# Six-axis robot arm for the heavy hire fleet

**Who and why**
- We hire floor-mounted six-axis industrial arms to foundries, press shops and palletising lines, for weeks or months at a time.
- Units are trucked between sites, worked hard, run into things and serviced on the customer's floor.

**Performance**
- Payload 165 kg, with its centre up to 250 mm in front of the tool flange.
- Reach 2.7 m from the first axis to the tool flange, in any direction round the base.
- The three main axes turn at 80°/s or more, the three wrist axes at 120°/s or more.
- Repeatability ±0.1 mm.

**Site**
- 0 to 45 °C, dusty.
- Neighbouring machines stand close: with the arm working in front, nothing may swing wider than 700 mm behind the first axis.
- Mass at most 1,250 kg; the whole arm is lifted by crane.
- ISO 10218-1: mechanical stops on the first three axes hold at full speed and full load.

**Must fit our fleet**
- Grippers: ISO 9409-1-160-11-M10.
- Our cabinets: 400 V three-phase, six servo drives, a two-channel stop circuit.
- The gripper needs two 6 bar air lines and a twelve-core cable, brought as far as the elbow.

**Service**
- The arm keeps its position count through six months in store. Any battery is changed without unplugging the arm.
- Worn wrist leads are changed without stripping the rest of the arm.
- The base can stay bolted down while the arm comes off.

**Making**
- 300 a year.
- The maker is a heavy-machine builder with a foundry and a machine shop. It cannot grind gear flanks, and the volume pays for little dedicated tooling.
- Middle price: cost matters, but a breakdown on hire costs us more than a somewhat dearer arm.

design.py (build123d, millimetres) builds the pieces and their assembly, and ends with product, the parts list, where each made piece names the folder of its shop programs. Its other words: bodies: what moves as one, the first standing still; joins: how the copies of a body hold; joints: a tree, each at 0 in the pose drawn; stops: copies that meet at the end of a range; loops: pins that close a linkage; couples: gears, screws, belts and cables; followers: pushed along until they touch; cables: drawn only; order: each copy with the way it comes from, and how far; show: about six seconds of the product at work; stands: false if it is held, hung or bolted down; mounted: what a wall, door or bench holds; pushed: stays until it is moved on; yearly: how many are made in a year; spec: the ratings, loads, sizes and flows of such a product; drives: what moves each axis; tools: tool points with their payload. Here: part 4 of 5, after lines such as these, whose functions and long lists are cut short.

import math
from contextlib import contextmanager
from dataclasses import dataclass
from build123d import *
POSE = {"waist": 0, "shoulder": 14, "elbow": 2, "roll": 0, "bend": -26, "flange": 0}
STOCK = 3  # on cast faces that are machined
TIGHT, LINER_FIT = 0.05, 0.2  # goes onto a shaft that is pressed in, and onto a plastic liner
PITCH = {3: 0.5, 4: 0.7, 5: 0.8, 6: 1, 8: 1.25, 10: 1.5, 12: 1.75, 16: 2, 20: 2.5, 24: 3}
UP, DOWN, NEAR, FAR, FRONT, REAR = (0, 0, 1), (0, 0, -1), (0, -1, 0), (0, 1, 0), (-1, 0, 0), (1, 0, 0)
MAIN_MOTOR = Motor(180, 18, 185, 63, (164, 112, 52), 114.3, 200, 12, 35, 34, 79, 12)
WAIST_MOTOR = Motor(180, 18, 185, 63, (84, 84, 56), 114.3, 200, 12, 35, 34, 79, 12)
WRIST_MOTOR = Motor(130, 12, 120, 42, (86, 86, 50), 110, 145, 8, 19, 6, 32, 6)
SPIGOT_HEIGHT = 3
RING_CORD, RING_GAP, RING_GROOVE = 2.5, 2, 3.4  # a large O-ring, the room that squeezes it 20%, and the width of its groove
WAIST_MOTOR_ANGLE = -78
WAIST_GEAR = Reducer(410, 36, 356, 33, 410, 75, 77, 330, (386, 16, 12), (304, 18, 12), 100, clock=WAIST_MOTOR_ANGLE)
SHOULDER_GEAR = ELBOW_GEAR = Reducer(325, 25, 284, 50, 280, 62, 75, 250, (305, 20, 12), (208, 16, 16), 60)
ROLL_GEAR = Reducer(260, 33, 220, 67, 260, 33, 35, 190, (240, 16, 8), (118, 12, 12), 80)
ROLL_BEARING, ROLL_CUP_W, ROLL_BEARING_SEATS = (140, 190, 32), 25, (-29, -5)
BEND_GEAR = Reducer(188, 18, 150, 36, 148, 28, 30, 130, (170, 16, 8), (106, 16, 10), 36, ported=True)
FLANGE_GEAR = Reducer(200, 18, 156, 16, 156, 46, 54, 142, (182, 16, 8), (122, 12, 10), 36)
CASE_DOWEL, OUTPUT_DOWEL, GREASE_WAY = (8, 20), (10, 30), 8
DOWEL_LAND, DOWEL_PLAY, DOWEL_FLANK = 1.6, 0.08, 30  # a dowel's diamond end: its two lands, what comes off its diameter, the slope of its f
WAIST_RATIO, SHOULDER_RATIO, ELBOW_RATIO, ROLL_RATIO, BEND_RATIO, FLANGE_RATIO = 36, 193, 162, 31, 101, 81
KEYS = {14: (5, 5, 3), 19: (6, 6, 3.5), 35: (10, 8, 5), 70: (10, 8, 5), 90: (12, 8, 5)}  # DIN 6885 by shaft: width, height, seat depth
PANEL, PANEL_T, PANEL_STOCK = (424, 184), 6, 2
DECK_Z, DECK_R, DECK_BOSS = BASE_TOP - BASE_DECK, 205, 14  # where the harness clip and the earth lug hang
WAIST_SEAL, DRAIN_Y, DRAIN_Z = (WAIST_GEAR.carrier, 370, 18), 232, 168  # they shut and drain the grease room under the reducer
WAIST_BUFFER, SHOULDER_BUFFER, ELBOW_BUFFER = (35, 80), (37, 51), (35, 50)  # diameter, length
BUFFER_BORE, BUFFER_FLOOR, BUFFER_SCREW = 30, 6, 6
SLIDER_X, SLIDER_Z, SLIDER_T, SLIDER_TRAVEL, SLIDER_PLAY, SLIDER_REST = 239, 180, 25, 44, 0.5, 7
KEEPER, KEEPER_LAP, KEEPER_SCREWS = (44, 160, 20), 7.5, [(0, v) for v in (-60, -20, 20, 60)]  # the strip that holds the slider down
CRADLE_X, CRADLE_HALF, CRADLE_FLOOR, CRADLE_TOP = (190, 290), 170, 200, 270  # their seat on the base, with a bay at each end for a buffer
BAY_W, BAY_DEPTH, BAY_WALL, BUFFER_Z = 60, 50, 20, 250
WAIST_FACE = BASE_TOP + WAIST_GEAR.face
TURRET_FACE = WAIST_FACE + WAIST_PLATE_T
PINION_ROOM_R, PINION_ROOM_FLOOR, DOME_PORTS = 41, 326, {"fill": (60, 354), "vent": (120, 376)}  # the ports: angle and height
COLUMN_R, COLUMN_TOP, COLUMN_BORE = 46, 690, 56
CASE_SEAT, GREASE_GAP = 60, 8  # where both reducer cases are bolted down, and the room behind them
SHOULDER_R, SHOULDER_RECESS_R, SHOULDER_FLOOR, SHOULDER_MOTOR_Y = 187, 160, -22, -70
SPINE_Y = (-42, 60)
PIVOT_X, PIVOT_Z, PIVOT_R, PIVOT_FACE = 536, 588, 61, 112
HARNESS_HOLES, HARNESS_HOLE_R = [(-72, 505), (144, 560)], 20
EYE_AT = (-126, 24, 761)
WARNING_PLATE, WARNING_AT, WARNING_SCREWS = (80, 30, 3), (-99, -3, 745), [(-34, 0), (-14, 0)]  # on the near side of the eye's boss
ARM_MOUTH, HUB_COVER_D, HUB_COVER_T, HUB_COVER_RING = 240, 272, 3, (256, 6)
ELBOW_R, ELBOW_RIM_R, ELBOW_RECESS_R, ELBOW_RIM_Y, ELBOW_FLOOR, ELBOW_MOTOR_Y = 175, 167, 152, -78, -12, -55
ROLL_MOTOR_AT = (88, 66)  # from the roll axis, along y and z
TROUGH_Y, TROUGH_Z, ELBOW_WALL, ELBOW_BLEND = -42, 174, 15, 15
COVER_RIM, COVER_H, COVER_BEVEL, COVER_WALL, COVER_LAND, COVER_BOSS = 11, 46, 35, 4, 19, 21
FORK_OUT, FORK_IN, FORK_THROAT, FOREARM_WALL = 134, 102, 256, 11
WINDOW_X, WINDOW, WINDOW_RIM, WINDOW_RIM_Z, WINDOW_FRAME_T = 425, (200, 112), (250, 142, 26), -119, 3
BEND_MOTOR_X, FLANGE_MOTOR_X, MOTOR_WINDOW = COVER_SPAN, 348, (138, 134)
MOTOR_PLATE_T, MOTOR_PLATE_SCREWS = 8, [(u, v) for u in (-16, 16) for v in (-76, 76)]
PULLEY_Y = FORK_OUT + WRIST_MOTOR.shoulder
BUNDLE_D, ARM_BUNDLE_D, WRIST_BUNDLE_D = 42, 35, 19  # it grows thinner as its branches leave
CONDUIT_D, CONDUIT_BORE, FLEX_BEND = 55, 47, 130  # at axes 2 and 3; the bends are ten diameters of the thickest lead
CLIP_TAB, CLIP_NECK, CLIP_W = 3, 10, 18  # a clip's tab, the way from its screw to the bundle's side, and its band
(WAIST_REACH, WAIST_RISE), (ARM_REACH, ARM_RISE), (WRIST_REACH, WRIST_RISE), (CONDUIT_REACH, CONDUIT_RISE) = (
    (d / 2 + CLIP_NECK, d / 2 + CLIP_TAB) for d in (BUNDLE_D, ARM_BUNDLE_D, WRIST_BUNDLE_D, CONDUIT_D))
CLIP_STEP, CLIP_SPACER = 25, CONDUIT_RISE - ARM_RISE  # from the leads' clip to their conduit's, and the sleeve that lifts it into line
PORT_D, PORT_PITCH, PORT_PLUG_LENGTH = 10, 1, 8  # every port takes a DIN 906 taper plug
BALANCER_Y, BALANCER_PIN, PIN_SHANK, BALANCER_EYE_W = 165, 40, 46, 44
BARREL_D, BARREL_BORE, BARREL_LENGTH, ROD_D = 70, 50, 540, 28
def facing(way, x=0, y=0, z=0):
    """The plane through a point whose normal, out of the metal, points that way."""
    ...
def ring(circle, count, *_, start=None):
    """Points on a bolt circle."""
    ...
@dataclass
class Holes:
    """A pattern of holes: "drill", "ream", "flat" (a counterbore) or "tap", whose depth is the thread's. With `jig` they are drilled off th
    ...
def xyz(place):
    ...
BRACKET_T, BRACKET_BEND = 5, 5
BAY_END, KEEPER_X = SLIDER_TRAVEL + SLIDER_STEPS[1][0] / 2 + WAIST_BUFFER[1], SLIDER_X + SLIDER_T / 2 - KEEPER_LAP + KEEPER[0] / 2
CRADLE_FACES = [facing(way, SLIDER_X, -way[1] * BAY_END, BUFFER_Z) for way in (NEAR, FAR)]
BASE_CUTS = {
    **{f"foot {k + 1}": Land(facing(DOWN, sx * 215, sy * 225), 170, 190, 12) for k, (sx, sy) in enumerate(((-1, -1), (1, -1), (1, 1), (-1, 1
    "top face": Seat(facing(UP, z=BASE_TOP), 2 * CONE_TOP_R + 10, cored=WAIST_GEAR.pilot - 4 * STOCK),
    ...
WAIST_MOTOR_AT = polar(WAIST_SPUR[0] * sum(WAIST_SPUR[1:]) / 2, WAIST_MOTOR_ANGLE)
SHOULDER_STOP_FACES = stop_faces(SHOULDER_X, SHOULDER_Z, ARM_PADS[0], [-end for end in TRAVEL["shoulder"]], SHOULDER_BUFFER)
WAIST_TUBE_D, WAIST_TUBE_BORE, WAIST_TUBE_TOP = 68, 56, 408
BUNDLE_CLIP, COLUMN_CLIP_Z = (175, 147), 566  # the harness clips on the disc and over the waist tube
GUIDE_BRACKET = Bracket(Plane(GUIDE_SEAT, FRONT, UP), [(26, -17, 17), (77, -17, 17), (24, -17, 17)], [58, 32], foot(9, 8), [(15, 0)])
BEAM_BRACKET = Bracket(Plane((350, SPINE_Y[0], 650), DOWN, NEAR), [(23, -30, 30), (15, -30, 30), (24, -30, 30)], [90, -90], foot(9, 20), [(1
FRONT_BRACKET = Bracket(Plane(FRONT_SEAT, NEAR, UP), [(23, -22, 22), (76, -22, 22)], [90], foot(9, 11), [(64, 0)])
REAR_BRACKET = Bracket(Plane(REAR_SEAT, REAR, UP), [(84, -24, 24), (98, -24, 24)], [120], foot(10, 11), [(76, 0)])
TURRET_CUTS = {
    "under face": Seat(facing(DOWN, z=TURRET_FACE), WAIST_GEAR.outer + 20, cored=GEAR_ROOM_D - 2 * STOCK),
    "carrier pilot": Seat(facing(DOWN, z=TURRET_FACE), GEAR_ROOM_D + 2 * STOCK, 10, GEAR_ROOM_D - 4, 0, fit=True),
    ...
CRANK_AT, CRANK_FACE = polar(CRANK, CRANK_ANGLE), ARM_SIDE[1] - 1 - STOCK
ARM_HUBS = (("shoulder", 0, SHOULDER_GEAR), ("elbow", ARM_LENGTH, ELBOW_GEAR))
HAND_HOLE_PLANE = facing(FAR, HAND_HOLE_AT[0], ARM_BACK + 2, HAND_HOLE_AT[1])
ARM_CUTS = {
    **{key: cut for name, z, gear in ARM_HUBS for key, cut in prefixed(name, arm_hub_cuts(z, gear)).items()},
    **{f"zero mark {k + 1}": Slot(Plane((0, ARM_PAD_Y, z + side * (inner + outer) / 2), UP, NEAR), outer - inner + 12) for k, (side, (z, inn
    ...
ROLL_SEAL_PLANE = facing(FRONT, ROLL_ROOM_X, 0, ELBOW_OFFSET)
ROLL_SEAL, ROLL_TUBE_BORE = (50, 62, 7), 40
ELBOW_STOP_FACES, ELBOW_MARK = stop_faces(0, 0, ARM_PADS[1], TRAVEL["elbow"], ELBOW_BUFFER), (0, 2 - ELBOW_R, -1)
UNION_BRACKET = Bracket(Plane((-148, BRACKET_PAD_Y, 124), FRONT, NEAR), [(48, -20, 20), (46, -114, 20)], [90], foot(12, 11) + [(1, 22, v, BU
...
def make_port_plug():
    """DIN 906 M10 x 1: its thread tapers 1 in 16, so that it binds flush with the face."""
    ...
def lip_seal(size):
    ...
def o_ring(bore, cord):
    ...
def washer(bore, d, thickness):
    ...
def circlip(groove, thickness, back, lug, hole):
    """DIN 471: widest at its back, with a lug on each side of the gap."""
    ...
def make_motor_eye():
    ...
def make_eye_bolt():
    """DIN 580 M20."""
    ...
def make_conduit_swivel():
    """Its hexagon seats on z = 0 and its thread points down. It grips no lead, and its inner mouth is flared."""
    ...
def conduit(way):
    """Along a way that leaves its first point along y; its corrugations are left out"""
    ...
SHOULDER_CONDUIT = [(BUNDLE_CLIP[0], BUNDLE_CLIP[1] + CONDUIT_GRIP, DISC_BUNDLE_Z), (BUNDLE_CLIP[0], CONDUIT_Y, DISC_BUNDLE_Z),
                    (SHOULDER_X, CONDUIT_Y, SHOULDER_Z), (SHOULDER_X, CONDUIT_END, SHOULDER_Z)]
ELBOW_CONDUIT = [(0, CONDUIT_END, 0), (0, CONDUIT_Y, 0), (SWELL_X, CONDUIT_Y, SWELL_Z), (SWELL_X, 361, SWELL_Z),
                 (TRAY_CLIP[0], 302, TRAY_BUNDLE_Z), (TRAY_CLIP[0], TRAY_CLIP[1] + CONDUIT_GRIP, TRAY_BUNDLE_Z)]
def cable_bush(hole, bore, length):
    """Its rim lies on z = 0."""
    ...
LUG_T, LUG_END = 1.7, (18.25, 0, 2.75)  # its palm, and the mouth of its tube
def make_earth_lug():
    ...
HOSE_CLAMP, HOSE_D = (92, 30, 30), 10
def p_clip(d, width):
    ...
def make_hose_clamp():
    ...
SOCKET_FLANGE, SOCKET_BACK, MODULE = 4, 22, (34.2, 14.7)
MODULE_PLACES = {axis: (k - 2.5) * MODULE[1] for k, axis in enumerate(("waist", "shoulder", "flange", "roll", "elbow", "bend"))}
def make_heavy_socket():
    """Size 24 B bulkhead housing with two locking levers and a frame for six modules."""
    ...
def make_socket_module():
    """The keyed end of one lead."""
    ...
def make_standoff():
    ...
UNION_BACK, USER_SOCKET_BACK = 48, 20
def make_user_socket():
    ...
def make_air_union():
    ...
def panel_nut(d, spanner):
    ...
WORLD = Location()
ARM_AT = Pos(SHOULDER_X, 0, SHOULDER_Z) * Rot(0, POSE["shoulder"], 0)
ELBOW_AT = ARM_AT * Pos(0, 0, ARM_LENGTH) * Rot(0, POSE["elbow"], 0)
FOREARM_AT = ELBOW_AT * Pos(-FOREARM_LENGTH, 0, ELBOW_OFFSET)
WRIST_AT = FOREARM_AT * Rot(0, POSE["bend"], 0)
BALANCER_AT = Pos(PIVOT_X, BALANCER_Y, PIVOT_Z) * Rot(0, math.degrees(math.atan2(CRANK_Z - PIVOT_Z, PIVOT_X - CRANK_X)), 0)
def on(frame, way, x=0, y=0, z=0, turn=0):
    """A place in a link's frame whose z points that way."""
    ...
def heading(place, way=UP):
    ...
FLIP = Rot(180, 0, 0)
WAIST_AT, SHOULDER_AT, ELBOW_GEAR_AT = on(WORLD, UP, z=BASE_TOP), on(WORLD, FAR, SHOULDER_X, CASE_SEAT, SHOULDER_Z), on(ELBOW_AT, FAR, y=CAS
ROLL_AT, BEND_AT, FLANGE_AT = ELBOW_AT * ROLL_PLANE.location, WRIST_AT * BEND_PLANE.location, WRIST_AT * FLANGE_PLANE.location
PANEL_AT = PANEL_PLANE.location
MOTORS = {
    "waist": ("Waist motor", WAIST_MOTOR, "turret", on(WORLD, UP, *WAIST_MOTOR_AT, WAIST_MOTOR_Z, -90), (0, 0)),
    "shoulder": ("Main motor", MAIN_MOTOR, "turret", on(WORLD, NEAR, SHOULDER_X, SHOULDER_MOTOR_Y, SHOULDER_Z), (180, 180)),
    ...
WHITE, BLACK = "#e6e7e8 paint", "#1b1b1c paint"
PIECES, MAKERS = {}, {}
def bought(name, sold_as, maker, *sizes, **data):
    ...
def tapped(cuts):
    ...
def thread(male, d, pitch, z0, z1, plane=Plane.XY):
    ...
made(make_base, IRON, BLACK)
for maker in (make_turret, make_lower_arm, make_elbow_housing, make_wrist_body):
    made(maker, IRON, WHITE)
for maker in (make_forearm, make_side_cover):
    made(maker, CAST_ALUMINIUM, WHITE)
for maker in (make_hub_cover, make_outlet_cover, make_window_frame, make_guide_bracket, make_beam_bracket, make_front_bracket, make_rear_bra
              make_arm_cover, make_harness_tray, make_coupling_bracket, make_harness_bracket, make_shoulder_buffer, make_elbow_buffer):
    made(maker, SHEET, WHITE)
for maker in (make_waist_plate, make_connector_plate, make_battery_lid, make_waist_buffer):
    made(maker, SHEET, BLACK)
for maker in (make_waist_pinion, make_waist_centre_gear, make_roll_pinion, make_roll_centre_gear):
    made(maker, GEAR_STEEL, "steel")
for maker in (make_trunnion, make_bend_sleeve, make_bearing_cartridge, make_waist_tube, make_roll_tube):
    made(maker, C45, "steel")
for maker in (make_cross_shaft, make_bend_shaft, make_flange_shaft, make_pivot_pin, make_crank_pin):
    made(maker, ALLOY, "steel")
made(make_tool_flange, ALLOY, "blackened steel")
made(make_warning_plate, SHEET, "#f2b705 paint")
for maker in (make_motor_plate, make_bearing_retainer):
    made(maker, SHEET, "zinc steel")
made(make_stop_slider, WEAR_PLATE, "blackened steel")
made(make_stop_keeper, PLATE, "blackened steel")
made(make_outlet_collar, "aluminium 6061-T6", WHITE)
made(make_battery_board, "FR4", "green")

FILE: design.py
# The shoulder's brake holds 13.9 kN m at the joint, 1.4 times what weight and payload ask without the balancer.
for name, motor, sold_as, grams in (
        ("Waist motor", WAIST_MOTOR, "AC servo motor 180, 400 V 5.5 kW 35 N m, shaft seal, 24 V brake 72 N m, 23-bit absolute encoder in a small cap", (16000, 8000, 5000, 600)),
        ("Main motor", MAIN_MOTOR, "AC servo motor 180, 400 V 5.5 kW 35 N m, shaft seal, 24 V brake 72 N m, 23-bit absolute encoder", (16000, 8000, 5000, 1000)),
        ("Wrist motor", WRIST_MOTOR, "AC servo motor 130, 400 V 1.8 kW 11.5 N m, short shaft with seal, 24 V brake 19 N m, 23-bit absolute encoder", (6200, 2600, 1800, 400))):
    plugs = [thread(True, d, 1, height - grip, height, plane) for plane, (d, height, grip) in sockets(motor)]
    for (part, maker, finish, threads), mass in zip((("stator", motor_stator, BLACK, tapped(eye_cuts(motor, ["stator"])) if motor is WRIST_MOTOR else plugs), ("rotor", motor_rotor, "steel", tapped(rotor_cuts(motor))),
                                                     ("brake", motor_brake, BLACK, tapped(eye_cuts(motor, ["brake"]))), ("encoder", motor_encoder, BLACK, plugs * (motor is WRIST_MOTOR))), grams):
        bought(f"{name} {part}", sold_as, maker, motor, material="steel", finish=finish, grams=mass, threads=threads)

for name, gear, sold_as, finish, grams, inlet in (
        ("Waist", WAIST_GEAR, f"hollow cycloidal reducer size 400, {WAIST_RATIO} to 1, 3920 N m, 20500 N m of tilt", BLACK, (30000, 49000, 4500), (hollow_input, WAIST_GEAR, WAIST_WHEEL, WAIST_INPUT_KEY)),
        ("Shoulder", SHOULDER_GEAR, f"cycloidal reducer size 500, {SHOULDER_RATIO} to 1, 4900 N m, 11000 N m of tilt", "steel", (15000, 40000, 2200),
         (input_gear, SHOULDER_GEAR, z := SHOULDER_MOTOR_Y + MAIN_MOTOR.shoulder - CASE_SEAT, 22, MAIN_MOTOR.shaft, z, 48)),
        ("Elbow", ELBOW_GEAR, f"cycloidal reducer size 500, {ELBOW_RATIO} to 1, 4900 N m, 11000 N m of tilt", "steel", (15000, 40000, 2000),
         (input_gear, ELBOW_GEAR, z := ELBOW_MOTOR_Y + MAIN_MOTOR.shoulder - CASE_SEAT, 22, MAIN_MOTOR.shaft, z, 48)),
        ("Roll", ROLL_GEAR, f"hollow cycloidal reducer size 100, {ROLL_RATIO} to 1, 980 N m, long case on taper rollers for 9000 N m of tilt", WHITE, (11200, 10500, 2000), (hollow_input, ROLL_GEAR, ROLL_WHEEL, ROLL_INPUT_KEY)),
        ("Bend", BEND_GEAR, f"cycloidal reducer size 100, {BEND_RATIO} to 1, 980 N m, 2100 N m of tilt", WHITE, (3500, 6200, 300), (input_gear, BEND_GEAR, LID_T + 0.5 - BEND_GEAR.back, 20, 19, 20, 34)),
        ("Flange", FLANGE_GEAR, f"cycloidal reducer size 60, {FLANGE_RATIO} to 1, 600 N m, 2000 N m of tilt", WHITE, (3700, 5500, 300), (input_gear, FLANGE_GEAR, -FLANGE_GEAR.back, 22, 19, -FLANGE_GEAR.back, 32))):
    sold_as += ", with main bearings and output seal"
    bought(f"{name} reducer case", sold_as, reducer_case, gear, material="steel", finish=finish, grams=grams[0])
    bought(f"{name} reducer carrier", sold_as, reducer_carrier, gear, material="steel", finish="steel", grams=grams[1], threads=tapped(carrier_cuts(gear)))
    bought(f"{name} reducer input", sold_as, *inlet, material="steel", finish="steel", grams=grams[2])
    bought(f"{name} O-ring", f"ORING {gear.pilot - 4}x{RING_CORD}", o_ring, gear.pilot - 4, RING_CORD)
for part, grams in (("cup", 680), ("cone", 1870)):
    bought(f"Roll reducer {part}", PIECES["Roll reducer case"]["bought"], taper_ring, part == "cup", material="bearing steel", finish="ground steel", grams=grams)

# At rest it pulls 23 kN at dead centre, 25 kN with the arm fully back and 31 kN with it fully forward.
BALANCER = (f"hydropneumatic counterbalance cylinder {BARREL_BORE}/{ROD_D} x {BALANCER_STROKE}, rated 330 bar, charged to {BALANCER_CHARGE} bar, with {ACCUMULATOR_LITRES} l nitrogen accumulator, "
            f"{GAS_BOTTLE_LITRES} l back-up bottle, gauge, burst disc and spherical eye bearings")
bought("Balancer barrel", BALANCER, make_balancer_barrel, material="steel", finish=BLACK, grams=26000)
bought("Balancer rod", BALANCER, make_balancer_rod, material="steel", finish="chrome", grams=4000)
# The open bearings run in the gear grease.
for name, sold_as, size, grams in (("Pulley bearing", "sealed deep groove ball bearing 6004-2RS C3, 20 x 42 x 12", BEARING_6004, 69),
                                   ("Shaft bearing", "open deep groove ball bearing 6005 C3, 25 x 47 x 12", BEARING_6005, 78),
                                   ("Input bearing", "open deep groove ball bearing 6004 C3, 20 x 42 x 12", BEARING_6004, 67),
                                   ("Fork bearing", "sealed thin section ball bearing 61820-2RS C3, 100 x 125 x 13, radial, 18.3 kN", FORK_BEARING, 310)):
    for part, share in (("outer", 0.6), ("inner", 0.4)):
        bought(f"{name} {part} ring", sold_as, bearing_ring, size, part == "outer", material="bearing steel", finish="ground steel", grams=round(share * grams))
bought("Wave washer", "bearing preload wave washer 34 x 41 x 0.5, 3.5 high when free, 100 N at 2", make_wave_washer, material="spring steel", finish="black steel", grams=1.6, flexible=True)
bought("Mitre shim", "shim ring DIN 988 {} x {} x {}".format(*SHIM), washer, *SHIM, material="steel", finish="steel", grams=0.6)
for name, d, length, grams in (("Waist liner", WAIST_TUBE_BORE, WAIST_TUBE_LENGTH + TUBE_FLANGE_T + 2, 115), ("Roll liner", ROLL_TUBE_BORE, ROLL_TUBE_LENGTH + TUBE_FLANGE_T + 4, 60)):
    bought(name, f"HDPE pipe {d} x 3, cut {length} long", washer, d - 6, d + LINER_FIT, length, material="HDPE", finish="black plastic", grams=grams)
for name, size, grams in (("Waist seal", WAIST_SEAL, 480), ("Fork seal", FORK_SEAL, 60), ("Tube seal", ROLL_SEAL, 15), ("Shaft seal", SHAFT_SEAL, 10)):
    bought(name, "rotary shaft seal {} x {} x {}, type A, nbr".format(*size), lip_seal, size, material="rubber", finish="black rubber", grams=grams)
for name, span in (("Bend belt", BEND_MOTOR_X), ("Flange belt", FLANGE_MOTOR_X)):
    length = 2 * span + PULLEY_TEETH * BELT_PITCH
    bought(name, f"high-torque timing belt 8 mm, polyurethane with carbon cords, {BELT_W} wide, endless, {length} long, {length // BELT_PITCH} teeth", belt, span, material="rubber", finish="black rubber", grams=length // 9, flexible=True)
bought("Pulley", "high-torque timing pulley 8M, 25 teeth, 21 mm belt, bore 19, keyway", make_pulley, material="steel", finish="blackened steel", grams=470)
bought("Mitre gear", "mitre bevel gear module 2.5, 20 teeth, case-hardened, bore 14, keyway", make_mitre_gear, material="hardened steel", finish="steel", grams=260, threads=tapped(MITRE_CUTS))
bought("Port plug", "taper screw plug DIN906 M10x1, steel, hexagon socket 5", make_port_plug, material="mild steel S235", finish="zinc steel", grams=3.9,
       threads=[thread(True, PORT_D, PORT_PITCH, 0, -PORT_PLUG_LENGTH)])
bought("Button screw", "ISO7380 M6x16", make_button_screw, finish="zinc steel")
WASHERS = {5: (5.3, 10, 1), 6: (6.4, 12, 1.6)}
for d, size in WASHERS.items():
    bought(f"Washer M{d}", f"ISO7089 M{d}", washer, *size)
bought("Set screw", "ISO4026 M6x12", set_screw, 6, 12)
END_WASHERS = {6: (6.4, 24, 2), 12: (13, 44, 4)}
for d, size in END_WASHERS.items():
    bought(f"End washer M{d}", "extra large washer ISO7094, {} x {} x {}".format(*size), washer, *size, material="steel", finish="zinc steel", grams=round(size[1] ** 2 * size[2] / 175))
bought("Circlip", "external circlip DIN471 40", circlip, CLIP_GROOVE[0], 1.75, 4.4, 6, 2.5, material="spring steel", finish="black steel", grams=6, flexible=True)
bought("Shaft circlip", "external circlip DIN471 20", circlip, INPUT_GROOVE[0], 1.2, 2.6, 4, 2, material="spring steel", finish="black steel", grams=1.3, flexible=True)
bought("Motor eye", "eye screw M5, eye 9", make_motor_eye, material="steel", finish=BLACK, grams=9, threads=[thread(True, 5, PITCH[5], -8, 0)])
bought("Eye bolt", "eye bolt DIN580 M20, 1200 kg", make_eye_bolt, material="steel", finish=WHITE, grams=450, threads=[thread(True, 20, PITCH[20], -30, 0)])
bought("Conduit swivel", f"two-part swivel fitting for {CONDUIT_D} mm conduit, M63 x 1.5", make_conduit_swivel, material="PA6", finish="black plastic", grams=80,
       threads=[thread(True, SWIVEL_D, 1.5, -SWIVEL_THREAD, 0)])
bought("Swivel nut", "panel nut M63x1.5", panel_nut, SWIVEL_D, 70, material="brass", finish="nickel", grams=37, threads=[thread(False, SWIVEL_D, 1.5, 0, 5)])
for name, way, grams in (("Shoulder conduit", SHOULDER_CONDUIT, 330), ("Elbow conduit", ELBOW_CONDUIT, 210)):
    bought(name, f"two-part corrugated conduit, {CONDUIT_D} outside and {CONDUIT_BORE} inside, cut for the {name.split()[0].lower()}", conduit, way, material="PA12", finish="black plastic", grams=grams)

for name, size, grams in (("Turret grommet", (2 * HARNESS_HOLE_R, 26, 12), 12), ("Elbow grommet", (2 * HARNESS_HOLE_R, 30, 16), 13)):
    bought(name, "slit push-in rubber grommet for a {} mm hole, bore {}, {} long".format(*size), cable_bush, *size, material="rubber", finish="light grey rubber", grams=grams)
bought("Earth lug", "bare ring terminal 6 mm2, M5", make_earth_lug, material="copper, tinned", finish="tin", grams=2.2)
for name, d, grams in (("Harness clip", BUNDLE_D, 40), ("Arm harness clip", ARM_BUNDLE_D, 33), ("Wrist harness clip", WRIST_BUNDLE_D, 20), ("Conduit clip", CONDUIT_D, 50)):
    bought(name, f"cushioned P-clip cable clamp {d} mm, band {CLIP_W} wide, M5", p_clip, d, CLIP_W, material="steel", finish="zinc steel", grams=grams)
bought("Clip spacer", f"aluminium round spacer M5 x {CLIP_SPACER:g}, plain, outside 10", washer, 5.3, 10, CLIP_SPACER, material="aluminium", finish="plain aluminium", grams=1.5)
bought("Cable clip", "P-clip 32 mm, band 20 wide, M5", p_clip, 32, 20, material="steel", finish=WHITE, grams=30)
bought("Guide clip", "P-clip 58 mm, band 18 wide, M5", p_clip, 58, 18, material="steel", finish=WHITE, grams=45)
bought("Hose clamp", "flat hose clamp block 92 x 30 x 28", make_hose_clamp, material="PA6", finish="light grey plastic", grams=55)
bought("Air union", "bulkhead push-in union for 10 mm air hose, M16x1", make_air_union, material="brass", finish="nickel", grams=55, threads=[thread(True, 16, 1, -16, 0)])
bought("User socket", "panel connector M12 A, 12 pins, 30 V 1.5 A, M16x1 mounting thread", make_user_socket, material="brass", finish="nickel", grams=22, threads=[thread(True, 16, 1, -13, 0)])
bought("Union nut", "panel nut M16x1", panel_nut, 16, 22, material="brass", finish="nickel", grams=8, threads=[thread(False, 16, 1, 0, 5)])
for name, sold_as, socket, grams in (("Power plug", "angled circular plug size 28, keyed, 4 + 2 pins, 630 V 46 A", POWER_SOCKET, 220),
                                     ("Wrist power plug", "angled circular plug M17, keyed, 4 + 3 pins, 630 V 20 A", WRIST_SOCKET, 70),
                                     ("Encoder plug", "angled circular plug M12 A, 8 pins, 30 V 2 A", SMALL_SOCKET, 25)):
    bought(name, sold_as, elbow_plug, socket, PLUGS[socket], material="zinc", finish=BLACK, grams=grams, threads=[thread(False, socket[0], 1, -socket[2], 0)])
COUPLINGS = [("Power coupling", WRIST_SOCKET, "Coupling nut"), ("Encoder coupling", SMALL_SOCKET, "Union nut")]
for (name, socket, _), mount, kind, grams in zip(COUPLINGS, COUPLING_MOUNTS, ("M17, keyed, 4 + 3 pins, 630 V 20 A", "M12 A, 8 pins, 30 V 2 A"), (45, 20)):
    bought(f"{name} socket", f"rear-mounted panel connector {kind}, M{mount}x1 mounting thread", coupling_socket, socket, mount, material="brass", finish="nickel", grams=grams,
           threads=[thread(True, mount, 1, 0, COUPLING_NECK), thread(True, socket[0], 1, COUPLING_NOSE - socket[2], COUPLING_NOSE)])
    bought(f"{name} plug", f"straight circular plug {kind}", straight_plug, socket, material="zinc", finish=BLACK, grams=grams, threads=[thread(False, socket[0], 1, -socket[2], 0)])
bought("Coupling nut", "panel nut M20x1", panel_nut, 20, 24, material="brass", finish="nickel", grams=8, threads=[thread(False, 20, 1, 0, 5)])
for name, sold_as in (("Power", "heavy-duty connector size 24 B, bulkhead, with earth and six keyed modules of 4 x 40 A 690 V and 2 brake contacts"),
                      ("Signal", "heavy-duty connector size 24 B, bulkhead, with six keyed modules of 12 pins, 50 V 10 A")):
    bought(f"{name} socket", sold_as, make_heavy_socket, material="aluminium", finish=BLACK, grams=300)
    bought(f"{name} module", sold_as, make_socket_module, material="PC", finish="light grey plastic", grams=18)
bought("Standoff", "hexagon standoff M3 x 10, male and female", make_standoff, material="brass", finish="nickel", grams=2, threads=[thread(True, 3, 0.5, -PANEL_T, 0), thread(False, 3, 0.5, 3, BOARD_LIFT)])

# ================================================================ the copies, in the order of assembly
# Screws are class 12.9, set in locking compound, which also seals the threads that open into a gear room. The taper plugs go in with thread sealant.
# The faces of the reducers' carriers and of all covers are laid in liquid sealant. Neither film is drawn
PLACES, BODIES, JOINS, ORDER = {}, {"base": []}, [], []
benches = [ORDER]


def copy(piece, body, place):
    """Sets a copy of a piece on a body and gives its name."""
    PLACES.setdefault(piece, []).append(place)
    name = f"{piece}-{len(PLACES[piece])}"
    BODIES.setdefault(body, []).append(name)
    return name


def step(names, place=None, travel=0, way=UP, **more):
    """The copies come in along a direction of that place."""
    benches[-1].append({"put": names, **({"from": heading(place, way), "travel": travel} if travel else {}), **more})


def fit(piece, body, place, travel=0, way=UP, pressed=None):
    name = copy(piece, body, place)
    step([name], place, travel, way)
    if pressed:
        JOINS.append([name, pressed, "press"])
    return name


@contextmanager
def bench(name, place, travel, way=UP):
    """A group that is built aside and then put in whole."""
    benches.append([])
    yield
    steps = benches.pop()
    benches[-1].append({"group": name, "steps": steps})
    step(["@" + name], place, travel, way)


def screws(d, length, body, frame, holes, grip=0, finish="zinc steel", singly=False):
    """Cap screws whose heads lie `grip` above a pattern of holes."""
    piece = bought(f"Screw M{d}x{length}", f"ISO4762 M{d}x{length}", cap_screw, d, length, finish=finish)
    places = [frame * place for place in holes.places(grip)]
    names = [copy(piece, body, place) for place in places]
    for batch in [[name] for name in names] if singly else [names]:
        step(batch, places[0], length + 5)


def lone_screw(d, length, body, place, grip, finish="zinc steel"):
    screws(d, length, body, place, Holes(Plane.XY, [(0, 0)], d, 0), grip, finish)


def plug_ports(body, frame, holes):
    places = [frame * place for place in holes.places()]
    step([copy("Port plug", body, place) for place in places], places[0], 15)


def fit_dowel(size, body, frame, hole, pressed, sunk=None):
    """A dowel, pressed half its length deep, or as far as `sunk`. Its lands look along the bolt circle, so it only clocks what the pilot centres."""
    (d, length), (u, v) = size, hole.points[0]
    sunk = sunk or length / 2
    piece = bought(f"Dowel {d}x{length}", f"hardened diamond dowel pin with puller thread {d} m6 x {length}, relieved end {d - DOWEL_PLAY:g}, steel", dowel_pin, d, length, sunk - 1,
                   material="hardened steel, 60 HRC", finish="ground steel", grams=round(d * d * length / 230))
    return fit(piece, body, frame * hole.places(length - sunk)[0] * Rot(0, 0, math.degrees(math.atan2(v, u))), length + 10, pressed=pressed)


def fit_buffers(piece, body, frame, faces):
    for face in faces:
        fit(piece, body, frame * face.location, 20)
        lone_screw(BUFFER_SCREW, 16, body, frame * face.location, BUFFER_FLOOR)


def fit_bulkheads(body, places, thickness):
    """Two air unions and the user's socket, each with its nut behind the plate; gives the places where their lines begin."""
    ends = []
    for place, (piece, back) in zip(places, [("Air union", UNION_BACK)] * 2 + [("User socket", USER_SOCKET_BACK)]):
        fit(piece, body, place, 60)
        fit("Union nut", body, place * Pos(0, 0, -thickness) * FLIP, 55)
        ends.append((place * Pos(0, 0, -back)).position)
    return ends


def fit_key(body, place, shaft_name, key):
    shaft, z, length = key
    width, height, depth = KEYS[shaft]
    piece = bought(f"Key {width}x{height}x{length}", f"parallel key DIN6885 A {width} x {height} x {length}", parallel_key, shaft, length, material="steel C45", finish="steel", grams=round(width * height * length / 135))
    fit(piece, body, place * Pos(shaft / 2 - depth, 0, z), 10, REAR, pressed=shaft_name)


def fit_bearing(kind, place, travel, housing, body, shaft):
    """Its inner ring is pressed onto a shaft of that body; its outer ring stays with the housing's."""
    rings = [copy(f"{kind} outer ring", housing, place), copy(f"{kind} inner ring", body, place)]
    step(rings, place, travel)
    JOINS.append([rings[1], shaft, "press"])


def end_screw(d, body, place):
    """The washer and screw that hold a hub on a shaft's end."""
    fit(f"End washer M{d}", body, place, 10)
    if d == 6:
        fit("Button screw", body, place * Pos(0, 0, END_WASHERS[d][2]), 20)
    else:
        lone_screw(d, 30, body, place, END_WASHERS[d][2])


def fit_ring(bore, cord, body, place, travel, way=UP):
    fit(bought(f"O-ring {bore:g}", f"ORING {bore:g}x{cord}", o_ring, bore, cord), body, place, travel, way)


def fit_groove_ring(groove, body, place, travel, way=UP):
    floor, z, width = groove
    fit_ring(floor, SMALL_CORD, body, place * Pos(0, 0, z + width / 2), travel, way)


def fit_face_ring(spigot, body, place, travel=10):
    """The O-ring on the floor of a recess; the place is that of the spigot's end."""
    fit_ring(math.floor(spigot - 2 * RING_CORD), RING_CORD, body, place * Pos(0, 0, -RING_GAP / 2), travel)


def fit_clip(piece, body, frame, hole, turn=0, length=12, lift=0):
    name = fit(piece, body, frame * hole.places(lift)[0] * Rot(0, 0, turn), 20)
    screws(5, length, body, frame, hole, lift + CLIP_TAB)
    return name


def fit_conduit(piece, body, frame, seat, cuts):
    """A conduit slides into its swivel and its clip; the next clip grips the leads that come out of it."""
    fit("Clip spacer", body, seat * cuts["clip thread"].places()[0], 15)
    fit_clip("Arm harness clip", body, seat, cuts["clip thread"], length=20, lift=CLIP_SPACER)
    clip = fit_clip("Conduit clip", body, seat, cuts["conduit clip thread"])
    JOINS.append([fit(piece, body, frame, 40, FAR), clip, "clamp"])


def fit_lug(body, place, length):
    """An earth lug on a spot that is masked from the paint; gives the place of its mouth."""
    fit("Earth lug", body, place, 10)
    fit("Washer M5", body, place * Pos(0, 0, LUG_T), 10)
    lone_screw(5, length, body, place, LUG_T + WASHERS[5][2])
    return place * Pos(*LUG_END)


def fit_reducer(name, place, case_body, carrier_body, input_body, carrier_turn=0, input_turn=0, travel=160):
    """The unit with the O-ring on its pilot."""
    with bench(f"{name.lower()} reducer", place, travel):
        parts = [(part, body, Rot(0, 0, turn)) for part, body, turn in (("case", case_body, 0), ("carrier", carrier_body, carrier_turn), ("input", input_body, input_turn))]
        if name == "Roll":
            parts += [(part, body, seat) for seat in (Pos(0, 0, ROLL_BEARING_SEATS[0]) * FLIP, Pos(0, 0, ROLL_BEARING_SEATS[1])) for part, body in (("cup", case_body), ("cone", carrier_body))]
        step([copy(f"{name} reducer {part}", body, place * seat) for part, body, seat in parts])
        fit(f"{name} O-ring", case_body, place * Pos(0, 0, RING_Z), 110, DOWN)


def clock_output(name, gear, body, through=0):
    """The dowel in a reducer's carrier; it is longer where it passes through a spacer."""
    d, length = OUTPUT_DOWEL
    fit_dowel((d, length + through), body, PLACES[f"{name} reducer carrier"][0], carrier_cuts(gear)["dowel"], f"{name} reducer carrier-1", sunk=length / 2)


DRIVEN_BY, PLUG_ENDS = {}, {}


def build_motor(axis, shaft_at):
    """The motor with its key; shaft_at is the rotor's place."""
    kind, motor, body, place, _ = MOTORS[axis]
    names = [copy(f"{kind} stator", body, place), copy(f"{kind} rotor", f"{axis} rotor", shaft_at), copy(f"{kind} brake", body, place), copy(f"{kind} encoder", body, place)]
    step(names)
    DRIVEN_BY[axis] = names[:2]
    fit_key(f"{axis} rotor", shaft_at, names[1], motor_key(motor))


def bolt_motor(axis, length):
    _, motor, body, place, _ = MOTORS[axis]
    screws(motor.screw, length, body, place, Holes(Plane.XY, ring(motor.circle, 4), motor.screw, 0), motor.flange, "black steel")


def plug_motor(axis):
    _, motor, body, place, turns = MOTORS[axis]
    PLUG_ENDS[axis] = []
    plugs = list(zip(sockets(motor), turns, ("Wrist power plug" if motor is WRIST_MOTOR else "Power plug", "Encoder plug")))
    for (plane, socket), turn, piece in reversed(plugs):  # the small one goes on first
        at = place * plane.offset(socket[1]).location * Rot(0, 0, turn)
        if body == "forearm":  # it comes up through the window
            x, y, _ = (FOREARM_AT.inverse() * at).position
            over_window = ((WINDOW_X - x) / 2, math.copysign(WINDOW[1] / 2 - 14, y) - y, 0)
            step([copy(piece, body, at)], path=[heading(FOREARM_AT, move) for move in ((0, 0, -socket[2] - 3), over_window, (0, 0, -90))])
        else:
            fit(piece, body, at, socket[2] + 3)
        _, rise, tail = PLUGS[socket]
        PLUG_ENDS[axis].insert(0, (at * Pos(tail, 0, rise)).position)


def fit_geared_motor(axis, pinion, toward):
    """A motor with its pinion, one tooth of which points at the centre gear."""
    _, motor, body, place, _ = MOTORS[axis]
    fit_face_ring(motor.spigot, body, place * Pos(0, 0, -SPIGOT_HEIGHT))
    shaft_at = Plane(place.position, x_dir=toward, z_dir=heading(place)).location
    pinion_at = shaft_at * Pos(0, 0, -motor.shoulder - pinion.length)
    with bench(f"{axis} motor", place, 330):
        build_motor(axis, shaft_at)
        fit(f"{axis.capitalize()} pinion", f"{axis} rotor", pinion_at, 55, DOWN)
        end_screw(motor.end_screw, f"{axis} rotor", pinion_at * FLIP)


def fit_direct_motor(axis):
    _, motor, body, place, _ = MOTORS[axis]
    fit_face_ring(motor.spigot, body, place * Pos(0, 0, -SPIGOT_HEIGHT))
    with bench(f"{axis} motor", place, 200):
        build_motor(axis, place)
    bolt_motor(axis, 40)


def fit_shaft(piece, body, place, housing, nose, head, rear_bearing):
    """The shaft goes in at the nose with its 6005 on it; the wave washer and the 6004 follow at the head."""
    with bench(piece.lower(), place, 130, DOWN):
        shaft = fit(piece, body, place)
        fit_bearing("Shaft bearing", place * Pos(0, 0, nose), 125, housing, body, shaft)
    fit("Wave washer", housing, place * Pos(0, 0, head - BEARING_6004[2] - WAVE_GAP), 75)
    fit_bearing(rear_bearing, place * Pos(0, 0, head - BEARING_6004[2]), 75, housing, body, shaft)
    return shaft


def fit_belt_shaft(piece, body, place, housing, nose, keys):
    """The lip seal and the keyed shaft; housing is the body and the copy that take them."""
    fit("Shaft seal", housing[0], place * Pos(0, 0, nose + BEARING_6005[2] + SHAFT_SEAL[2] + 1) * FLIP, 25, pressed=housing[1])
    shaft = fit_shaft(piece, body, place, housing[0], nose, PULLEY_Y, "Pulley bearing")
    for key in keys:
        fit_key(body, place, shaft, key)


def fit_mitre(body, place, shaft):
    fit("Mitre shim", body, place * Pos(0, 0, MITRE_BACK), 40, DOWN)
    fit_key(body, place, shaft, MITRE_KEY)
    name = fit("Mitre gear", body, place, 40, DOWN)
    fit("Set screw", body, on(place, FAR, 0, slide(MITRE_BORE) + 12, MITRE_SCREW_Z), 16)
    return name


def fit_bracket(piece, bracket, body, frame, clip=None, turn=0, under=True, screw=14, travel=30):
    """A bracket with its screws, and the clip on one side of its last leg; gives the place of that leg."""
    place = frame * bracket.seat.location
    leg = place * bracket.leg(len(bracket.bends)).location
    with bench(piece.lower(), place, travel):
        fit(piece, body, place)
        if clip == "Hose clamp":
            fit(clip, body, leg * Pos(bracket.taps[0][0], (bracket.taps[0][1] + bracket.taps[1][1]) / 2, BRACKET_T), 20)
            screws(5, 35, body, place, bracket.cuts()["clip threads"], HOSE_CLAMP[2])
        elif clip:
            at = leg * Pos(*bracket.taps[0], 0) * (FLIP if under else Pos(0, 0, BRACKET_T)) * Rot(0, 0, turn)
            fit(clip, body, at, 20)
            lone_screw(5, 8, body, at, CLIP_TAB)
    screws(6, screw, body, frame, bracket.threads(), BRACKET_T)
    return leg


# ---------------------------------------------------------------- base and axis 1
WAIST_TURN = WAIST_MOTOR_ANGLE + 180 / WAIST_WHEEL.teeth
fit("Base", "base", WORLD)
fit("Waist seal", "base", Pos(0, 0, DECK_Z + 1), 30, DOWN, pressed="Base-1")
SLIDER_AT = on(WORLD, REAR, SLIDER_X, SLIDER_TRAVEL - SLIDER_REST, SLIDER_Z)  # it lies where the dog leaves it, just short of the far buffer
with bench("waist stop", WORLD, 100):
    fit("Stop slider", "stop slider", SLIDER_AT * Pos(0, 0, -SLIDER_T / 2))
    fit("Stop keeper", "base", Pos(KEEPER_X, 0, CRADLE_FLOOR), 15, REAR)
screws(12, 40, "base", WORLD, BASE_CUTS["keeper screws"], KEEPER[2], "black steel")
for face in CRADLE_FACES:
    step([copy("Waist buffer", "base", face.offset(WAIST_BUFFER[1]).location * FLIP)], WORLD, 60)
    lone_screw(BUFFER_SCREW, BAY_WALL + WAIST_BUFFER[1], "base", face.location * FLIP, BAY_WALL, "black steel")
fit_dowel(CASE_DOWEL, "base", WORLD, BASE_CUTS["case dowel"], "Base-1")
fit_reducer("Waist", WAIST_AT, "base", "turret", "waist input", input_turn=WAIST_TURN)
screws(12, 55, "base", WORLD, BASE_CUTS["case screws"], WAIST_GEAR.flange, "black steel")
clock_output("Waist", WAIST_GEAR, "turret", through=10)
fit("Waist plate", "turret", Pos(0, 0, WAIST_FACE), 120)
fit_ring(HOLLOW[WAIST_GEAR][0] - 1, RING_CORD, "turret", Pos(0, 0, TURRET_FACE + RING_GROOVE / 2), 100)
fit_key("waist input", WAIST_AT * Rot(0, 0, WAIST_TURN), "Waist reducer input-1", WAIST_INPUT_KEY)
# Both centre gears are warmed to 150 C, slide onto their seats and shrink tight, so that no press force goes through the reducers' bearings.
fit("Waist centre gear", "waist input", on(WORLD, UP, z=WAIST_WHEEL_Z, turn=WAIST_TURN), 50, pressed="Waist reducer input-1")
fit("Turret", "turret", WORLD, 150)  # the base is held in a turn-over positioner, and the next screws go in through its open foot
screws(12, 80, "turret", WAIST_AT, carrier_cuts(WAIST_GEAR)["screws"], finish="black steel")
with bench("waist tube", tube_at := WAIST_AT * Pos(0, 0, -WAIST_GEAR.back), 420, DOWN):
    fit("Waist tube", "turret", tube_at)
    fit("Waist liner", "turret", tube_at * Pos(0, 0, -TUBE_FLANGE_T - 2), 250, DOWN, pressed="Waist tube-1")
    for groove in WAIST_TUBE_GROOVES:
        fit_groove_ring(groove, "turret", tube_at, WAIST_TUBE_LENGTH)
screws(5, 16, "turret", tube_at, WAIST_TUBE_CUTS["screws"])
plug_ports("base", WORLD, BASE_CUTS["drain"])
for name in DOME_PORTS:
    plug_ports("turret", WORLD, TURRET_CUTS[f"{name} port"])
fit_geared_motor("waist", WAIST_PINION, (-WAIST_MOTOR_AT[0], -WAIST_MOTOR_AT[1], 0))
bolt_motor("waist", 40)
fit("Outlet collar", "turret", Pos(0, 0, COLUMN_TOP), 30)
fit("Outlet cover", "turret", Pos(0, 0, COLUMN_TOP + COLLAR_H), 30)
screws(5, 30, "turret", WORLD, TURRET_CUTS["collar screws"], COLLAR_H + COLLAR_COVER_T)
# This eye lifts the bare turret. The whole robot is slung from four M24 swivel eyes in the threads at the corners of its foot,
# folded to shoulder 40 and elbow -74, which brings its centre of mass within 30 of axis 1.
fit("Eye bolt", "turret", Pos(*EYE_AT), 35)
fit("Warning plate", "turret", facing(NEAR, *WARNING_AT).location, 20)
screws(5, 12, "turret", WORLD, TURRET_CUTS["warning threads"], WARNING_PLATE[2])
fit_bracket("Guide bracket", GUIDE_BRACKET, "turret", WORLD, "Guide clip", -90)
fit_bracket("Beam bracket", BEAM_BRACKET, "turret", WORLD, "Cable clip", 90, under=False)
fit_bracket("Front bracket", FRONT_BRACKET, "turret", WORLD, "Cable clip", 180)
fit_bracket("Rear bracket", REAR_BRACKET, "turret", WORLD, "Cable clip", 180)
fit_clip("Harness clip", "turret", WORLD, TURRET_CUTS["column clip thread"])
fit_clip("Harness clip", "base", WORLD, BASE_CUTS["clip thread"], 90)
BASE_LUG = fit_lug("base", BASE_CUTS["earth thread"].plane.location * Rot(0, 0, 90), 12)
for x, z in HARNESS_HOLES:
    fit("Turret grommet", "turret", on(WORLD, NEAR, x, SPINE_Y[0], z), 15, pressed="Turret-1")

# ---------------------------------------------------------------- axis 2
plug_ports("turret", WORLD, TURRET_CUTS["grease ports"])
fit_buffers("Shoulder buffer", "turret", WORLD, SHOULDER_STOP_FACES)
fit_dowel(CASE_DOWEL, "turret", WORLD, TURRET_CUTS["case dowel"], "Turret-1")
fit_reducer("Shoulder", SHOULDER_AT, "turret", "lower arm", "shoulder rotor", carrier_turn=POSE["shoulder"])
screws(12, 45, "turret", WORLD, TURRET_CUTS["case screws"], SHOULDER_GEAR.flange, "black steel")
fit_direct_motor("shoulder")
CRANK_PIN_AT = on(ARM_AT, NEAR, CRANK_AT[0], BALANCER_Y + BALANCER_EYE_W / 2, CRANK_AT[1])
PIVOT_PIN_AT = on(WORLD, FAR, PIVOT_X, BALANCER_Y - BALANCER_EYE_W / 2, PIVOT_Z)
fit("Pivot pin", "turret", PIVOT_PIN_AT, 150, pressed="Turret-1")
end_screw(12, "turret", PIVOT_PIN_AT * Pos(0, 0, PIVOT_TAIL - 1) * FLIP)
clock_output("Shoulder", SHOULDER_GEAR, "lower arm")
fit("Lower arm", "lower arm", ARM_AT, 200, FAR)
screws(16, 50, "lower arm", ARM_AT, ARM_CUTS["shoulder spot faces"], -STOCK, "black steel")
# The balancer slides onto the pivot pin, swings up to the lug and is pinned there; it is charged afterwards.
step([copy("Balancer barrel", "balancer barrel", BALANCER_AT), copy("Balancer rod", "balancer rod", BALANCER_AT * Pos(-balancer_length(POSE["shoulder"]), 0, 0))],
     PIVOT_PIN_AT, 200, turn={"at": xyz(BALANCER_AT), "axis": FAR, "angle": -11})
fit("Crank pin", "lower arm", CRANK_PIN_AT, 125, DOWN, pressed="Lower arm-1")
fit("Circlip", "lower arm", CRANK_PIN_AT * Pos(0, 0, CLIP_GROOVE[1] + 0.05), 15)
fit("Circlip", "turret", PIVOT_PIN_AT * Pos(0, 0, CLIP_GROOVE[1] + 0.05), 15)

# ---------------------------------------------------------------- axis 3
with bench("elbow", ELBOW_AT, 200, NEAR):
    fit("Elbow housing", "elbow housing", ELBOW_AT)
    plug_ports("elbow housing", ELBOW_AT, ELBOW_CUTS["grease ports"])
    plug_ports("elbow housing", ELBOW_AT, ELBOW_CUTS["roll grease ports"])
    fit_buffers("Elbow buffer", "elbow housing", ELBOW_AT, ELBOW_STOP_FACES)
    for hole in ("case dowel", "roll case dowel"):
        fit_dowel(CASE_DOWEL, "elbow housing", ELBOW_AT, ELBOW_CUTS[hole], "Elbow housing-1")
    fit("Tube seal", "elbow housing", ELBOW_AT * ROLL_SEAL_PLANE.offset(-ROLL_SEAL[2] - 1).location, 110, pressed="Elbow housing-1")
    fit_reducer("Elbow", ELBOW_GEAR_AT, "elbow housing", "lower arm", "elbow rotor", carrier_turn=-POSE["elbow"], input_turn=180)
    screws(12, 45, "elbow housing", ELBOW_AT, ELBOW_CUTS["case screws"], ELBOW_GEAR.flange, "black steel")
    clock_output("Elbow", ELBOW_GEAR, "lower arm")
screws(16, 50, "lower arm", ARM_AT, ARM_CUTS["elbow spot faces"], -STOCK, "black steel")
fit_direct_motor("elbow")
for name, z, _ in ARM_HUBS:
    plug_ports("lower arm", ARM_AT, ARM_CUTS[f"{name} grease ports"])
    with bench(f"{name} hub cover", cover_at := ARM_AT * ARM_CUTS[f"{name} cover face"].plane.location, 60):
        fit("Hub cover", "lower arm", cover_at)
        fit("Conduit swivel", "lower arm", cover_at * Pos(0, 0, HUB_COVER_T), 20)
        fit("Swivel nut", "lower arm", cover_at * FLIP, 15)
    screws(6, 10, "lower arm", ARM_AT, ARM_CUTS[f"{name} cover screws"], HUB_COVER_T)

# ---------------------------------------------------------------- axis 4
ROLL_TURN = -math.degrees(math.atan2(ROLL_MOTOR_AT[1], ROLL_MOTOR_AT[0])) + 180 / ROLL_WHEEL.teeth
with bench("forearm with roll reducer", ROLL_AT, 180):
    fit_reducer("Roll", ROLL_AT, "elbow housing", "forearm", "roll input", input_turn=ROLL_TURN, travel=0)
    with bench("roll tube", tube_at := ROLL_AT * Pos(0, 0, ROLL_GEAR.face + ROLL_SPIGOT) * FLIP, 180, DOWN):
        fit("Roll tube", "forearm", tube_at)
        fit("Roll liner", "forearm", tube_at * Pos(0, 0, -TUBE_FLANGE_T - 2), 190, DOWN, pressed="Roll tube-1")
        fit_groove_ring(ROLL_TUBE_GROOVES[0], "forearm", tube_at, ROLL_TUBE_LENGTH)
    screws(5, 16, "forearm", tube_at, ROLL_TUBE_CUTS["screws"])
    clock_output("Roll", ROLL_GEAR, "forearm")
    fit("Forearm", "forearm", FOREARM_AT, 40, FRONT)
    screws(12, 110, "forearm", ROLL_AT, carrier_cuts(ROLL_GEAR)["screws"], finish="black steel")
    fit_key("roll input", ROLL_AT * Rot(0, 0, ROLL_TURN), "Roll reducer input-1", ROLL_INPUT_KEY)
    fit("Roll centre gear", "roll input", on(ROLL_AT, UP, z=ROLL_INPUT_KEY[1] - ROLL_WHEEL.width / 2, turn=ROLL_TURN), 50, DOWN, pressed="Roll reducer input-1")
screws(8, 50, "elbow housing", ELBOW_AT, ELBOW_CUTS["roll case screws"], ROLL_GEAR.flange, singly=True)
fit_geared_motor("roll", ROLL_PINION, heading(ELBOW_AT, (0, -ROLL_MOTOR_AT[0], -ROLL_MOTOR_AT[1])))
bolt_motor("roll", 20)
fit("Elbow grommet", "elbow housing", ELBOW_AT * Pos(*ELBOW_LEAD_AT, TROUGH_Z), 20, pressed="Elbow housing-1")
for axis in ("elbow", "roll"):
    for hole in eye_cuts(MOTORS[axis][1]).values():
        fit("Motor eye", "elbow housing", MOTORS[axis][3] * hole.plane.location, 12)
union_leg = fit_bracket("Union bracket", UNION_BRACKET, "elbow housing", ELBOW_AT)
USER_ENDS = fit_bulkheads("elbow housing", [union_leg * Pos(u, v, 0) * FLIP for leg, u, v, _ in UNION_BRACKET.holes if leg], BRACKET_T)
fit_bracket("Shelf bracket", SHELF_BRACKET, "elbow housing", ELBOW_AT, "Cable clip", 90)
fit_bracket("Hose bracket", HOSE_BRACKET, "elbow housing", ELBOW_AT, "Hose clamp")

# ---------------------------------------------------------------- axes 5 and 6
INPUT_AT, CROSS_AT, BEND_SHAFT_AT = on(WRIST_AT, FRONT, turn=180 / MITRE_TEETH - POSE["bend"]), on(FOREARM_AT, NEAR, turn=180), on(FOREARM_AT, FAR, turn=180)

for holes in FOREARM_FIXTURE.values():
    plug_ports("forearm", FOREARM_AT, holes)
fit("Fork seal", "forearm", on(FOREARM_AT, NEAR, y=-FORK_IN - 2), 40, pressed="Forearm-1")
with bench("wrist", FOREARM_AT, 260, FRONT):
    fit("Wrist body", "wrist", WRIST_AT)
    for holes in ("fixture holes", "vent port", "drain port"):
        plug_ports("wrist", WRIST_AT, WRIST_CUTS[holes])
    for hole in ("flange case dowel", "bend case dowel"):
        fit_dowel(CASE_DOWEL, "wrist", WRIST_AT, WRIST_CUTS[hole], "Wrist body-1")
    with bench("bearing cartridge", INPUT_AT, 150):
        fit("Bearing cartridge", "wrist", on(WRIST_AT, FRONT))
        shaft = fit_shaft("Flange shaft", "flange input", INPUT_AT, "wrist", TRUNNION_NOSE, CARTRIDGE_HEAD, "Input bearing")
        fit("Shaft circlip", "flange input", INPUT_AT * Pos(0, 0, CARTRIDGE_HEAD), 60)
        fit_key("flange input", INPUT_AT, shaft, FLANGE_SHAFT_KEYS[1])
        DRIVEN_MITRE = fit_mitre("flange input", INPUT_AT, shaft)
    screws(5, 20, "wrist", WRIST_AT, WRIST_CUTS["cartridge screws"], CARTRIDGE_FLANGE[1])
    fit_reducer("Flange", FLANGE_AT, "wrist", "tool flange", "flange input", input_turn=180 / MITRE_TEETH - POSE["bend"])
    screws(8, 35, "wrist", WRIST_AT, WRIST_CUTS["flange case screws"], FLANGE_GEAR.flange)
    clock_output("Flange", FLANGE_GEAR, "tool flange")
    fit("Tool flange", "tool flange", TOOL_AT := FLANGE_AT * Pos(0, 0, FLANGE_GEAR.face), 40)
    plug_ports("tool flange", TOOL_AT, TOOL_FLANGE_CUTS["grease port"])
    screws(10, 25, "tool flange", TOOL_AT, TOOL_FLANGE_CUTS["head pockets"], -TOOL_FLANGE_CUTS["head pockets"].depth, "black steel")
    fit_reducer("Bend", BEND_AT, "wrist", "forearm", "bend input", carrier_turn=-POSE["bend"], input_turn=180 - POSE["bend"])
    screws(8, 35, "wrist", WRIST_AT, WRIST_CUTS["bend case screws"], BEND_GEAR.flange)
clock_output("Bend", BEND_GEAR, "forearm")
fit_face_ring(SLEEVE_D, "forearm", BEND_SHAFT_AT * Pos(0, 0, SLEEVE_NOSE), 45)
with bench("bend sleeve", BEND_SHAFT_AT, 100):
    sleeve = fit("Bend sleeve", "forearm", SLEEVE_AT := on(FOREARM_AT, FAR))
    fit_belt_shaft("Bend shaft", "bend input", BEND_SHAFT_AT, ("forearm", sleeve), SLEEVE_NOSE, BEND_SHAFT_KEYS)
screws(10, 45, "forearm", SLEEVE_AT, BEND_SLEEVE_CUTS["screws"], finish="black steel")
# Grease goes in at the sleeve and at the tool flange, through each reducer to the mitre gears, and out at the wrist's hub.
plug_ports("forearm", SLEEVE_AT, BEND_SLEEVE_CUTS["grease port"])
with bench("trunnion", CROSS_AT, 140):
    sleeve = fit("Trunnion", "wrist", on(WRIST_AT, NEAR))
    fit_groove_ring(TRUNNION_GROOVE, "wrist", CROSS_AT, 35, DOWN)
    fit_belt_shaft("Cross shaft", "cross shaft", CROSS_AT, ("wrist", sleeve), TRUNNION_NOSE, [PULLEY_KEY])
    DRIVING_MITRE = fit_mitre("cross shaft", CROSS_AT, "Cross shaft-1")
screws(6, 45, "wrist", on(WRIST_AT, NEAR), TRUNNION_CUTS["screws"], finish="black steel")
fit_bearing("Fork bearing", FOREARM_AT * RETAINER_PLANE.offset(-FORK_BEARING[2]).location, 60, "forearm", "wrist", "Trunnion-1")
fit("Bearing retainer", "forearm", FOREARM_AT * RETAINER_PLANE.location, 50)
screws(5, 12, "forearm", FOREARM_AT, FOREARM_CUTS["retainer screws"], RETAINER[2])
BELT_WHEELS = {}
for axis, way, x, shaft_body, shaft_at in (("bend", FAR, BEND_MOTOR_X, "bend input", BEND_SHAFT_AT), ("flange", NEAR, FLANGE_MOTOR_X, "cross shaft", CROSS_AT)):
    side, plate_at = "far" if way is FAR else "near", on(FOREARM_AT, way, x, way[1] * FORK_OUT)
    with bench(f"{axis} motor", plate_at, 240):
        build_motor(axis, plate_at * FLIP)
        fit("Motor plate", "forearm", plate_at, 45)
        bolt_motor(axis, 20)
    hubs = [(f"{axis} rotor", plate_at * Pos(0, 0, WRIST_MOTOR.shoulder)), (shaft_body, shaft_at * Pos(0, 0, PULLEY_Y))]
    with bench(f"{axis} belt", plate_at, 40):  # the flanged pulleys are laid into the belt and slide onto their shafts with it
        fit(f"{axis.capitalize()} belt", "forearm", on(FOREARM_AT, way, y=way[1] * (PULLEY_Y + BELT_MID)))
        BELT_WHEELS[axis] = [fit("Pulley", body, place, 60, FRONT) for body, place in hubs]
    for body, place in hubs:
        end_screw(6, body, place * Pos(0, 0, PULLEY_LENGTH))
    step([copy("Washer M6", "forearm", FOREARM_AT * place) for place in FOREARM_CUTS[f"{side} plate screws"].places(MOTOR_PLATE_T)], plate_at, 10)
    screws(6, 20, "forearm", FOREARM_AT, FOREARM_CUTS[f"{side} plate screws"], MOTOR_PLATE_T + WASHERS[6][2])
    fit("Side cover", "forearm", FOREARM_AT * (FLIP if way is FAR else WORLD) * Pos(0, -FORK_OUT, 0), 60, NEAR)
    screws(5, 20, "forearm", FOREARM_AT, FOREARM_CUTS[f"{side} cover screws"], COVER_RIM)

# ---------------------------------------------------------------- clips and conduits, which close round the leads as these are laid
fit_conduit("Shoulder conduit", "turret", WORLD, WORLD, TURRET_CUTS)
fit_clip("Arm harness clip", "lower arm", ARM_AT, ARM_CUTS["clip thread"])
ARM_EARTH_LUG = fit_lug("lower arm", ARM_AT * ARM_CUTS["earth thread"].plane.location * Rot(0, 0, 90), 12)
fit("Arm cover", "lower arm", ARM_AT * HAND_HOLE_PLANE.location, 20)
screws(6, 10, "lower arm", ARM_AT, ARM_CUTS["hand hole screws"], HUB_COVER_T)
fit("Harness tray", "elbow housing", TRAY_AT := ELBOW_AT * TRAY_PLANE.location, 20)
screws(6, 14, "elbow housing", ELBOW_AT, ELBOW_CUTS["tray threads"], BRACKET_T)
fit_conduit("Elbow conduit", "elbow housing", ELBOW_AT, TRAY_AT, TRAY_CUTS)
coupling_leg, COUPLING_ENDS = fit_bracket("Coupling bracket", COUPLING_BRACKET, "elbow housing", ELBOW_AT, screw=10), {}
for (axis, line), (u, v) in COUPLING_PLACES.items():
    name, _, nut = COUPLINGS[line]
    at = coupling_leg * Pos(u, v, BRACKET_T) * FLIP
    step([copy(f"{name} socket", "elbow housing", at)], path=[heading(ELBOW_AT, move) for move in ((0, 25, 0), (0, 0, 150))])
    fit(nut, "elbow housing", at * Pos(0, 0, BRACKET_T), 20)
    fit(f"{name} plug", "elbow housing", at * Pos(0, 0, COUPLING_NOSE), 10)
    COUPLING_ENDS[axis, line] = [(at * Pos(0, 0, z)).position for z in (-COUPLING_BACK, COUPLING_NOSE + STRAIGHT_PLUG)]
fit_clip("Wrist harness clip", "elbow housing", TRAY_AT, TRAY_CUTS["roll clip thread"], -90, 8)

# ---------------------------------------------------------------- plugs, connector plate and battery
for axis in MOTORS:
    plug_motor(axis)
fit("Window frame", "forearm", FOREARM_AT * FOREARM_CUTS["frame screws"].plane.location, 20)
screws(5, 12, "forearm", FOREARM_AT, FOREARM_CUTS["frame screws"], WINDOW_FRAME_T)
for holes in ("boss thread", "pad threads 2"):  # they keep dirt out of the threads for the user's hose clips
    screws(5, 8, "forearm", FOREARM_AT, FOREARM_CUTS[holes])
fit_bracket("Harness bracket", HARNESS_BRACKET, "forearm", FOREARM_AT, screw=20, travel=60)
fit_clip("Wrist harness clip", "forearm", FOREARM_AT * HARNESS_BRACKET.seat.location, HARNESS_BRACKET.cuts()["clip threads"], -90, 8)
with bench("connector plate", PANEL_AT, 80):
    fit("Connector plate", "base", PANEL_AT)
    for kind, (u, v) in zip(("Power", "Signal"), SOCKETS):
        with bench(f"{kind.lower()} socket", socket_at := PANEL_AT * Pos(u, v, PANEL_T), 40):
            step([copy(f"{kind} socket", "base", socket_at)] + [copy(f"{kind} module", "base", socket_at * Pos(0, along)) for along in MODULE_PLACES.values()])
    USER_STARTS = fit_bulkheads("base", [PANEL_AT * Pos(u, v, PANEL_T) for u, v in USER_INLETS], PANEL_T)
    screws(4, 10, "base", PANEL_AT, PANEL_CUTS["socket screws"], SOCKET_FLANGE, "black steel")
    PANEL_LUGS = [fit_lug("base", PANEL_AT * place, 8) for place in PANEL_CUTS["earth screws"].places()]
screws(6, 16, "base", WORLD, BASE_CUTS["panel screws"], PANEL_T, "black steel")
LID_AT = PANEL_AT * Pos(*BOARD_AT, PANEL_T)
BOARD_PLACE = LID_AT * Pos(0, 0, -BOARD_LIFT) * FLIP
with bench("battery lid", LID_AT, 60):
    fit("Battery lid", "base", LID_AT)
    step([copy("Standoff", "base", LID_AT * place) for place in LID_CUTS["standoffs"].places()], BOARD_PLACE, 15)
    fit("Battery board", "base", BOARD_PLACE, 20)
    screws(3, 6, "base", BOARD_PLACE, Holes(Plane.XY, BOARD_SCREWS, 3, 0), BOARD[2])
screws(4, 12, "base", PANEL_AT, PANEL_CUTS["lid screws"], PANEL_T, "black steel")

# ================================================================ harness
# One bundle runs from the connector box up through the waist, into the lower arm on axis 2 and out of it on axis 3, to the tray on the elbow.
# A clip grips it on each side of every joint. Between two clips its leads lie loose and greased, and a lead branches off only after the second.
# They are torsion cable for 360 degrees a metre either way, laid untwisted at the middle of each range. From clip to clip:
#   axis 1  180 degrees in 1.5 m, 120 a metre: a slack coil of three quarters of a turn in the base, then 0.4 m straight up the lined tube
#   axis 2   70 degrees in 1.6 m, 44 a metre: a conduit that stands still on the turret and ends in a swivel, then half of the lower arm
#   axis 3   87 degrees in 1.3 m, 67 a metre: the other half, a swivel, and a conduit that stands still on the elbow housing
#   axis 4  200 degrees in 0.65 m, 310 a metre: the wrist's four short leads, from the tray through the roll reducer to the window
# Each lead is made up beforehand with both its ends; swivels, conduits, grommets and clips open to go round it. The wrist's leads
# are drawn in at the window with their straight plugs first, which are 21 and 15 across and pass the liner's 34 beside the other three leads.
FRAMES = {"base": WORLD, "turret": WORLD, "lower arm": ARM_AT, "elbow housing": ELBOW_AT, "forearm": FOREARM_AT}
EARTH_D, BACKUP_D, SOCKET_PINS, BUNDLE_Z = 5, 3, PANEL_T - SOCKET_BACK, DECK_Z - DECK_BOSS - WAIST_RISE
COIL_HALF, COIL_Z, SLACK_BEND, FIXED_BEND, HAIRPIN_Y, HAIRPIN_Z = 185, 62, 90, 57, 82, 636
WINDOW_CLIP_X, _, WINDOW_CLIP_Z = (FOREARM_AT.inverse() * PLACES["Wrist harness clip"][1] * Pos(0, 0, WRIST_RISE)).position


def corners_on(body, radius, *points):
    return [(body, point, radius) for point in points]


WAIST_RUN = (corners_on("turret", 0, (0, 0, COLUMN_CLIP_Z + CLIP_W / 2))
             + corners_on("base", SLACK_BEND, (0, 0, COIL_Z), (0, COIL_HALF, COIL_Z), (-COIL_HALF, COIL_HALF, COIL_Z))
             + corners_on("base", FLEX_BEND, (-COIL_HALF, -COIL_HALF, COIL_Z), (50, -COIL_HALF, 80))
             + corners_on("base", SLACK_BEND, (135, -WAIST_REACH, BUNDLE_Z), (DECK_R + CLIP_W / 2, -WAIST_REACH, BUNDLE_Z)))
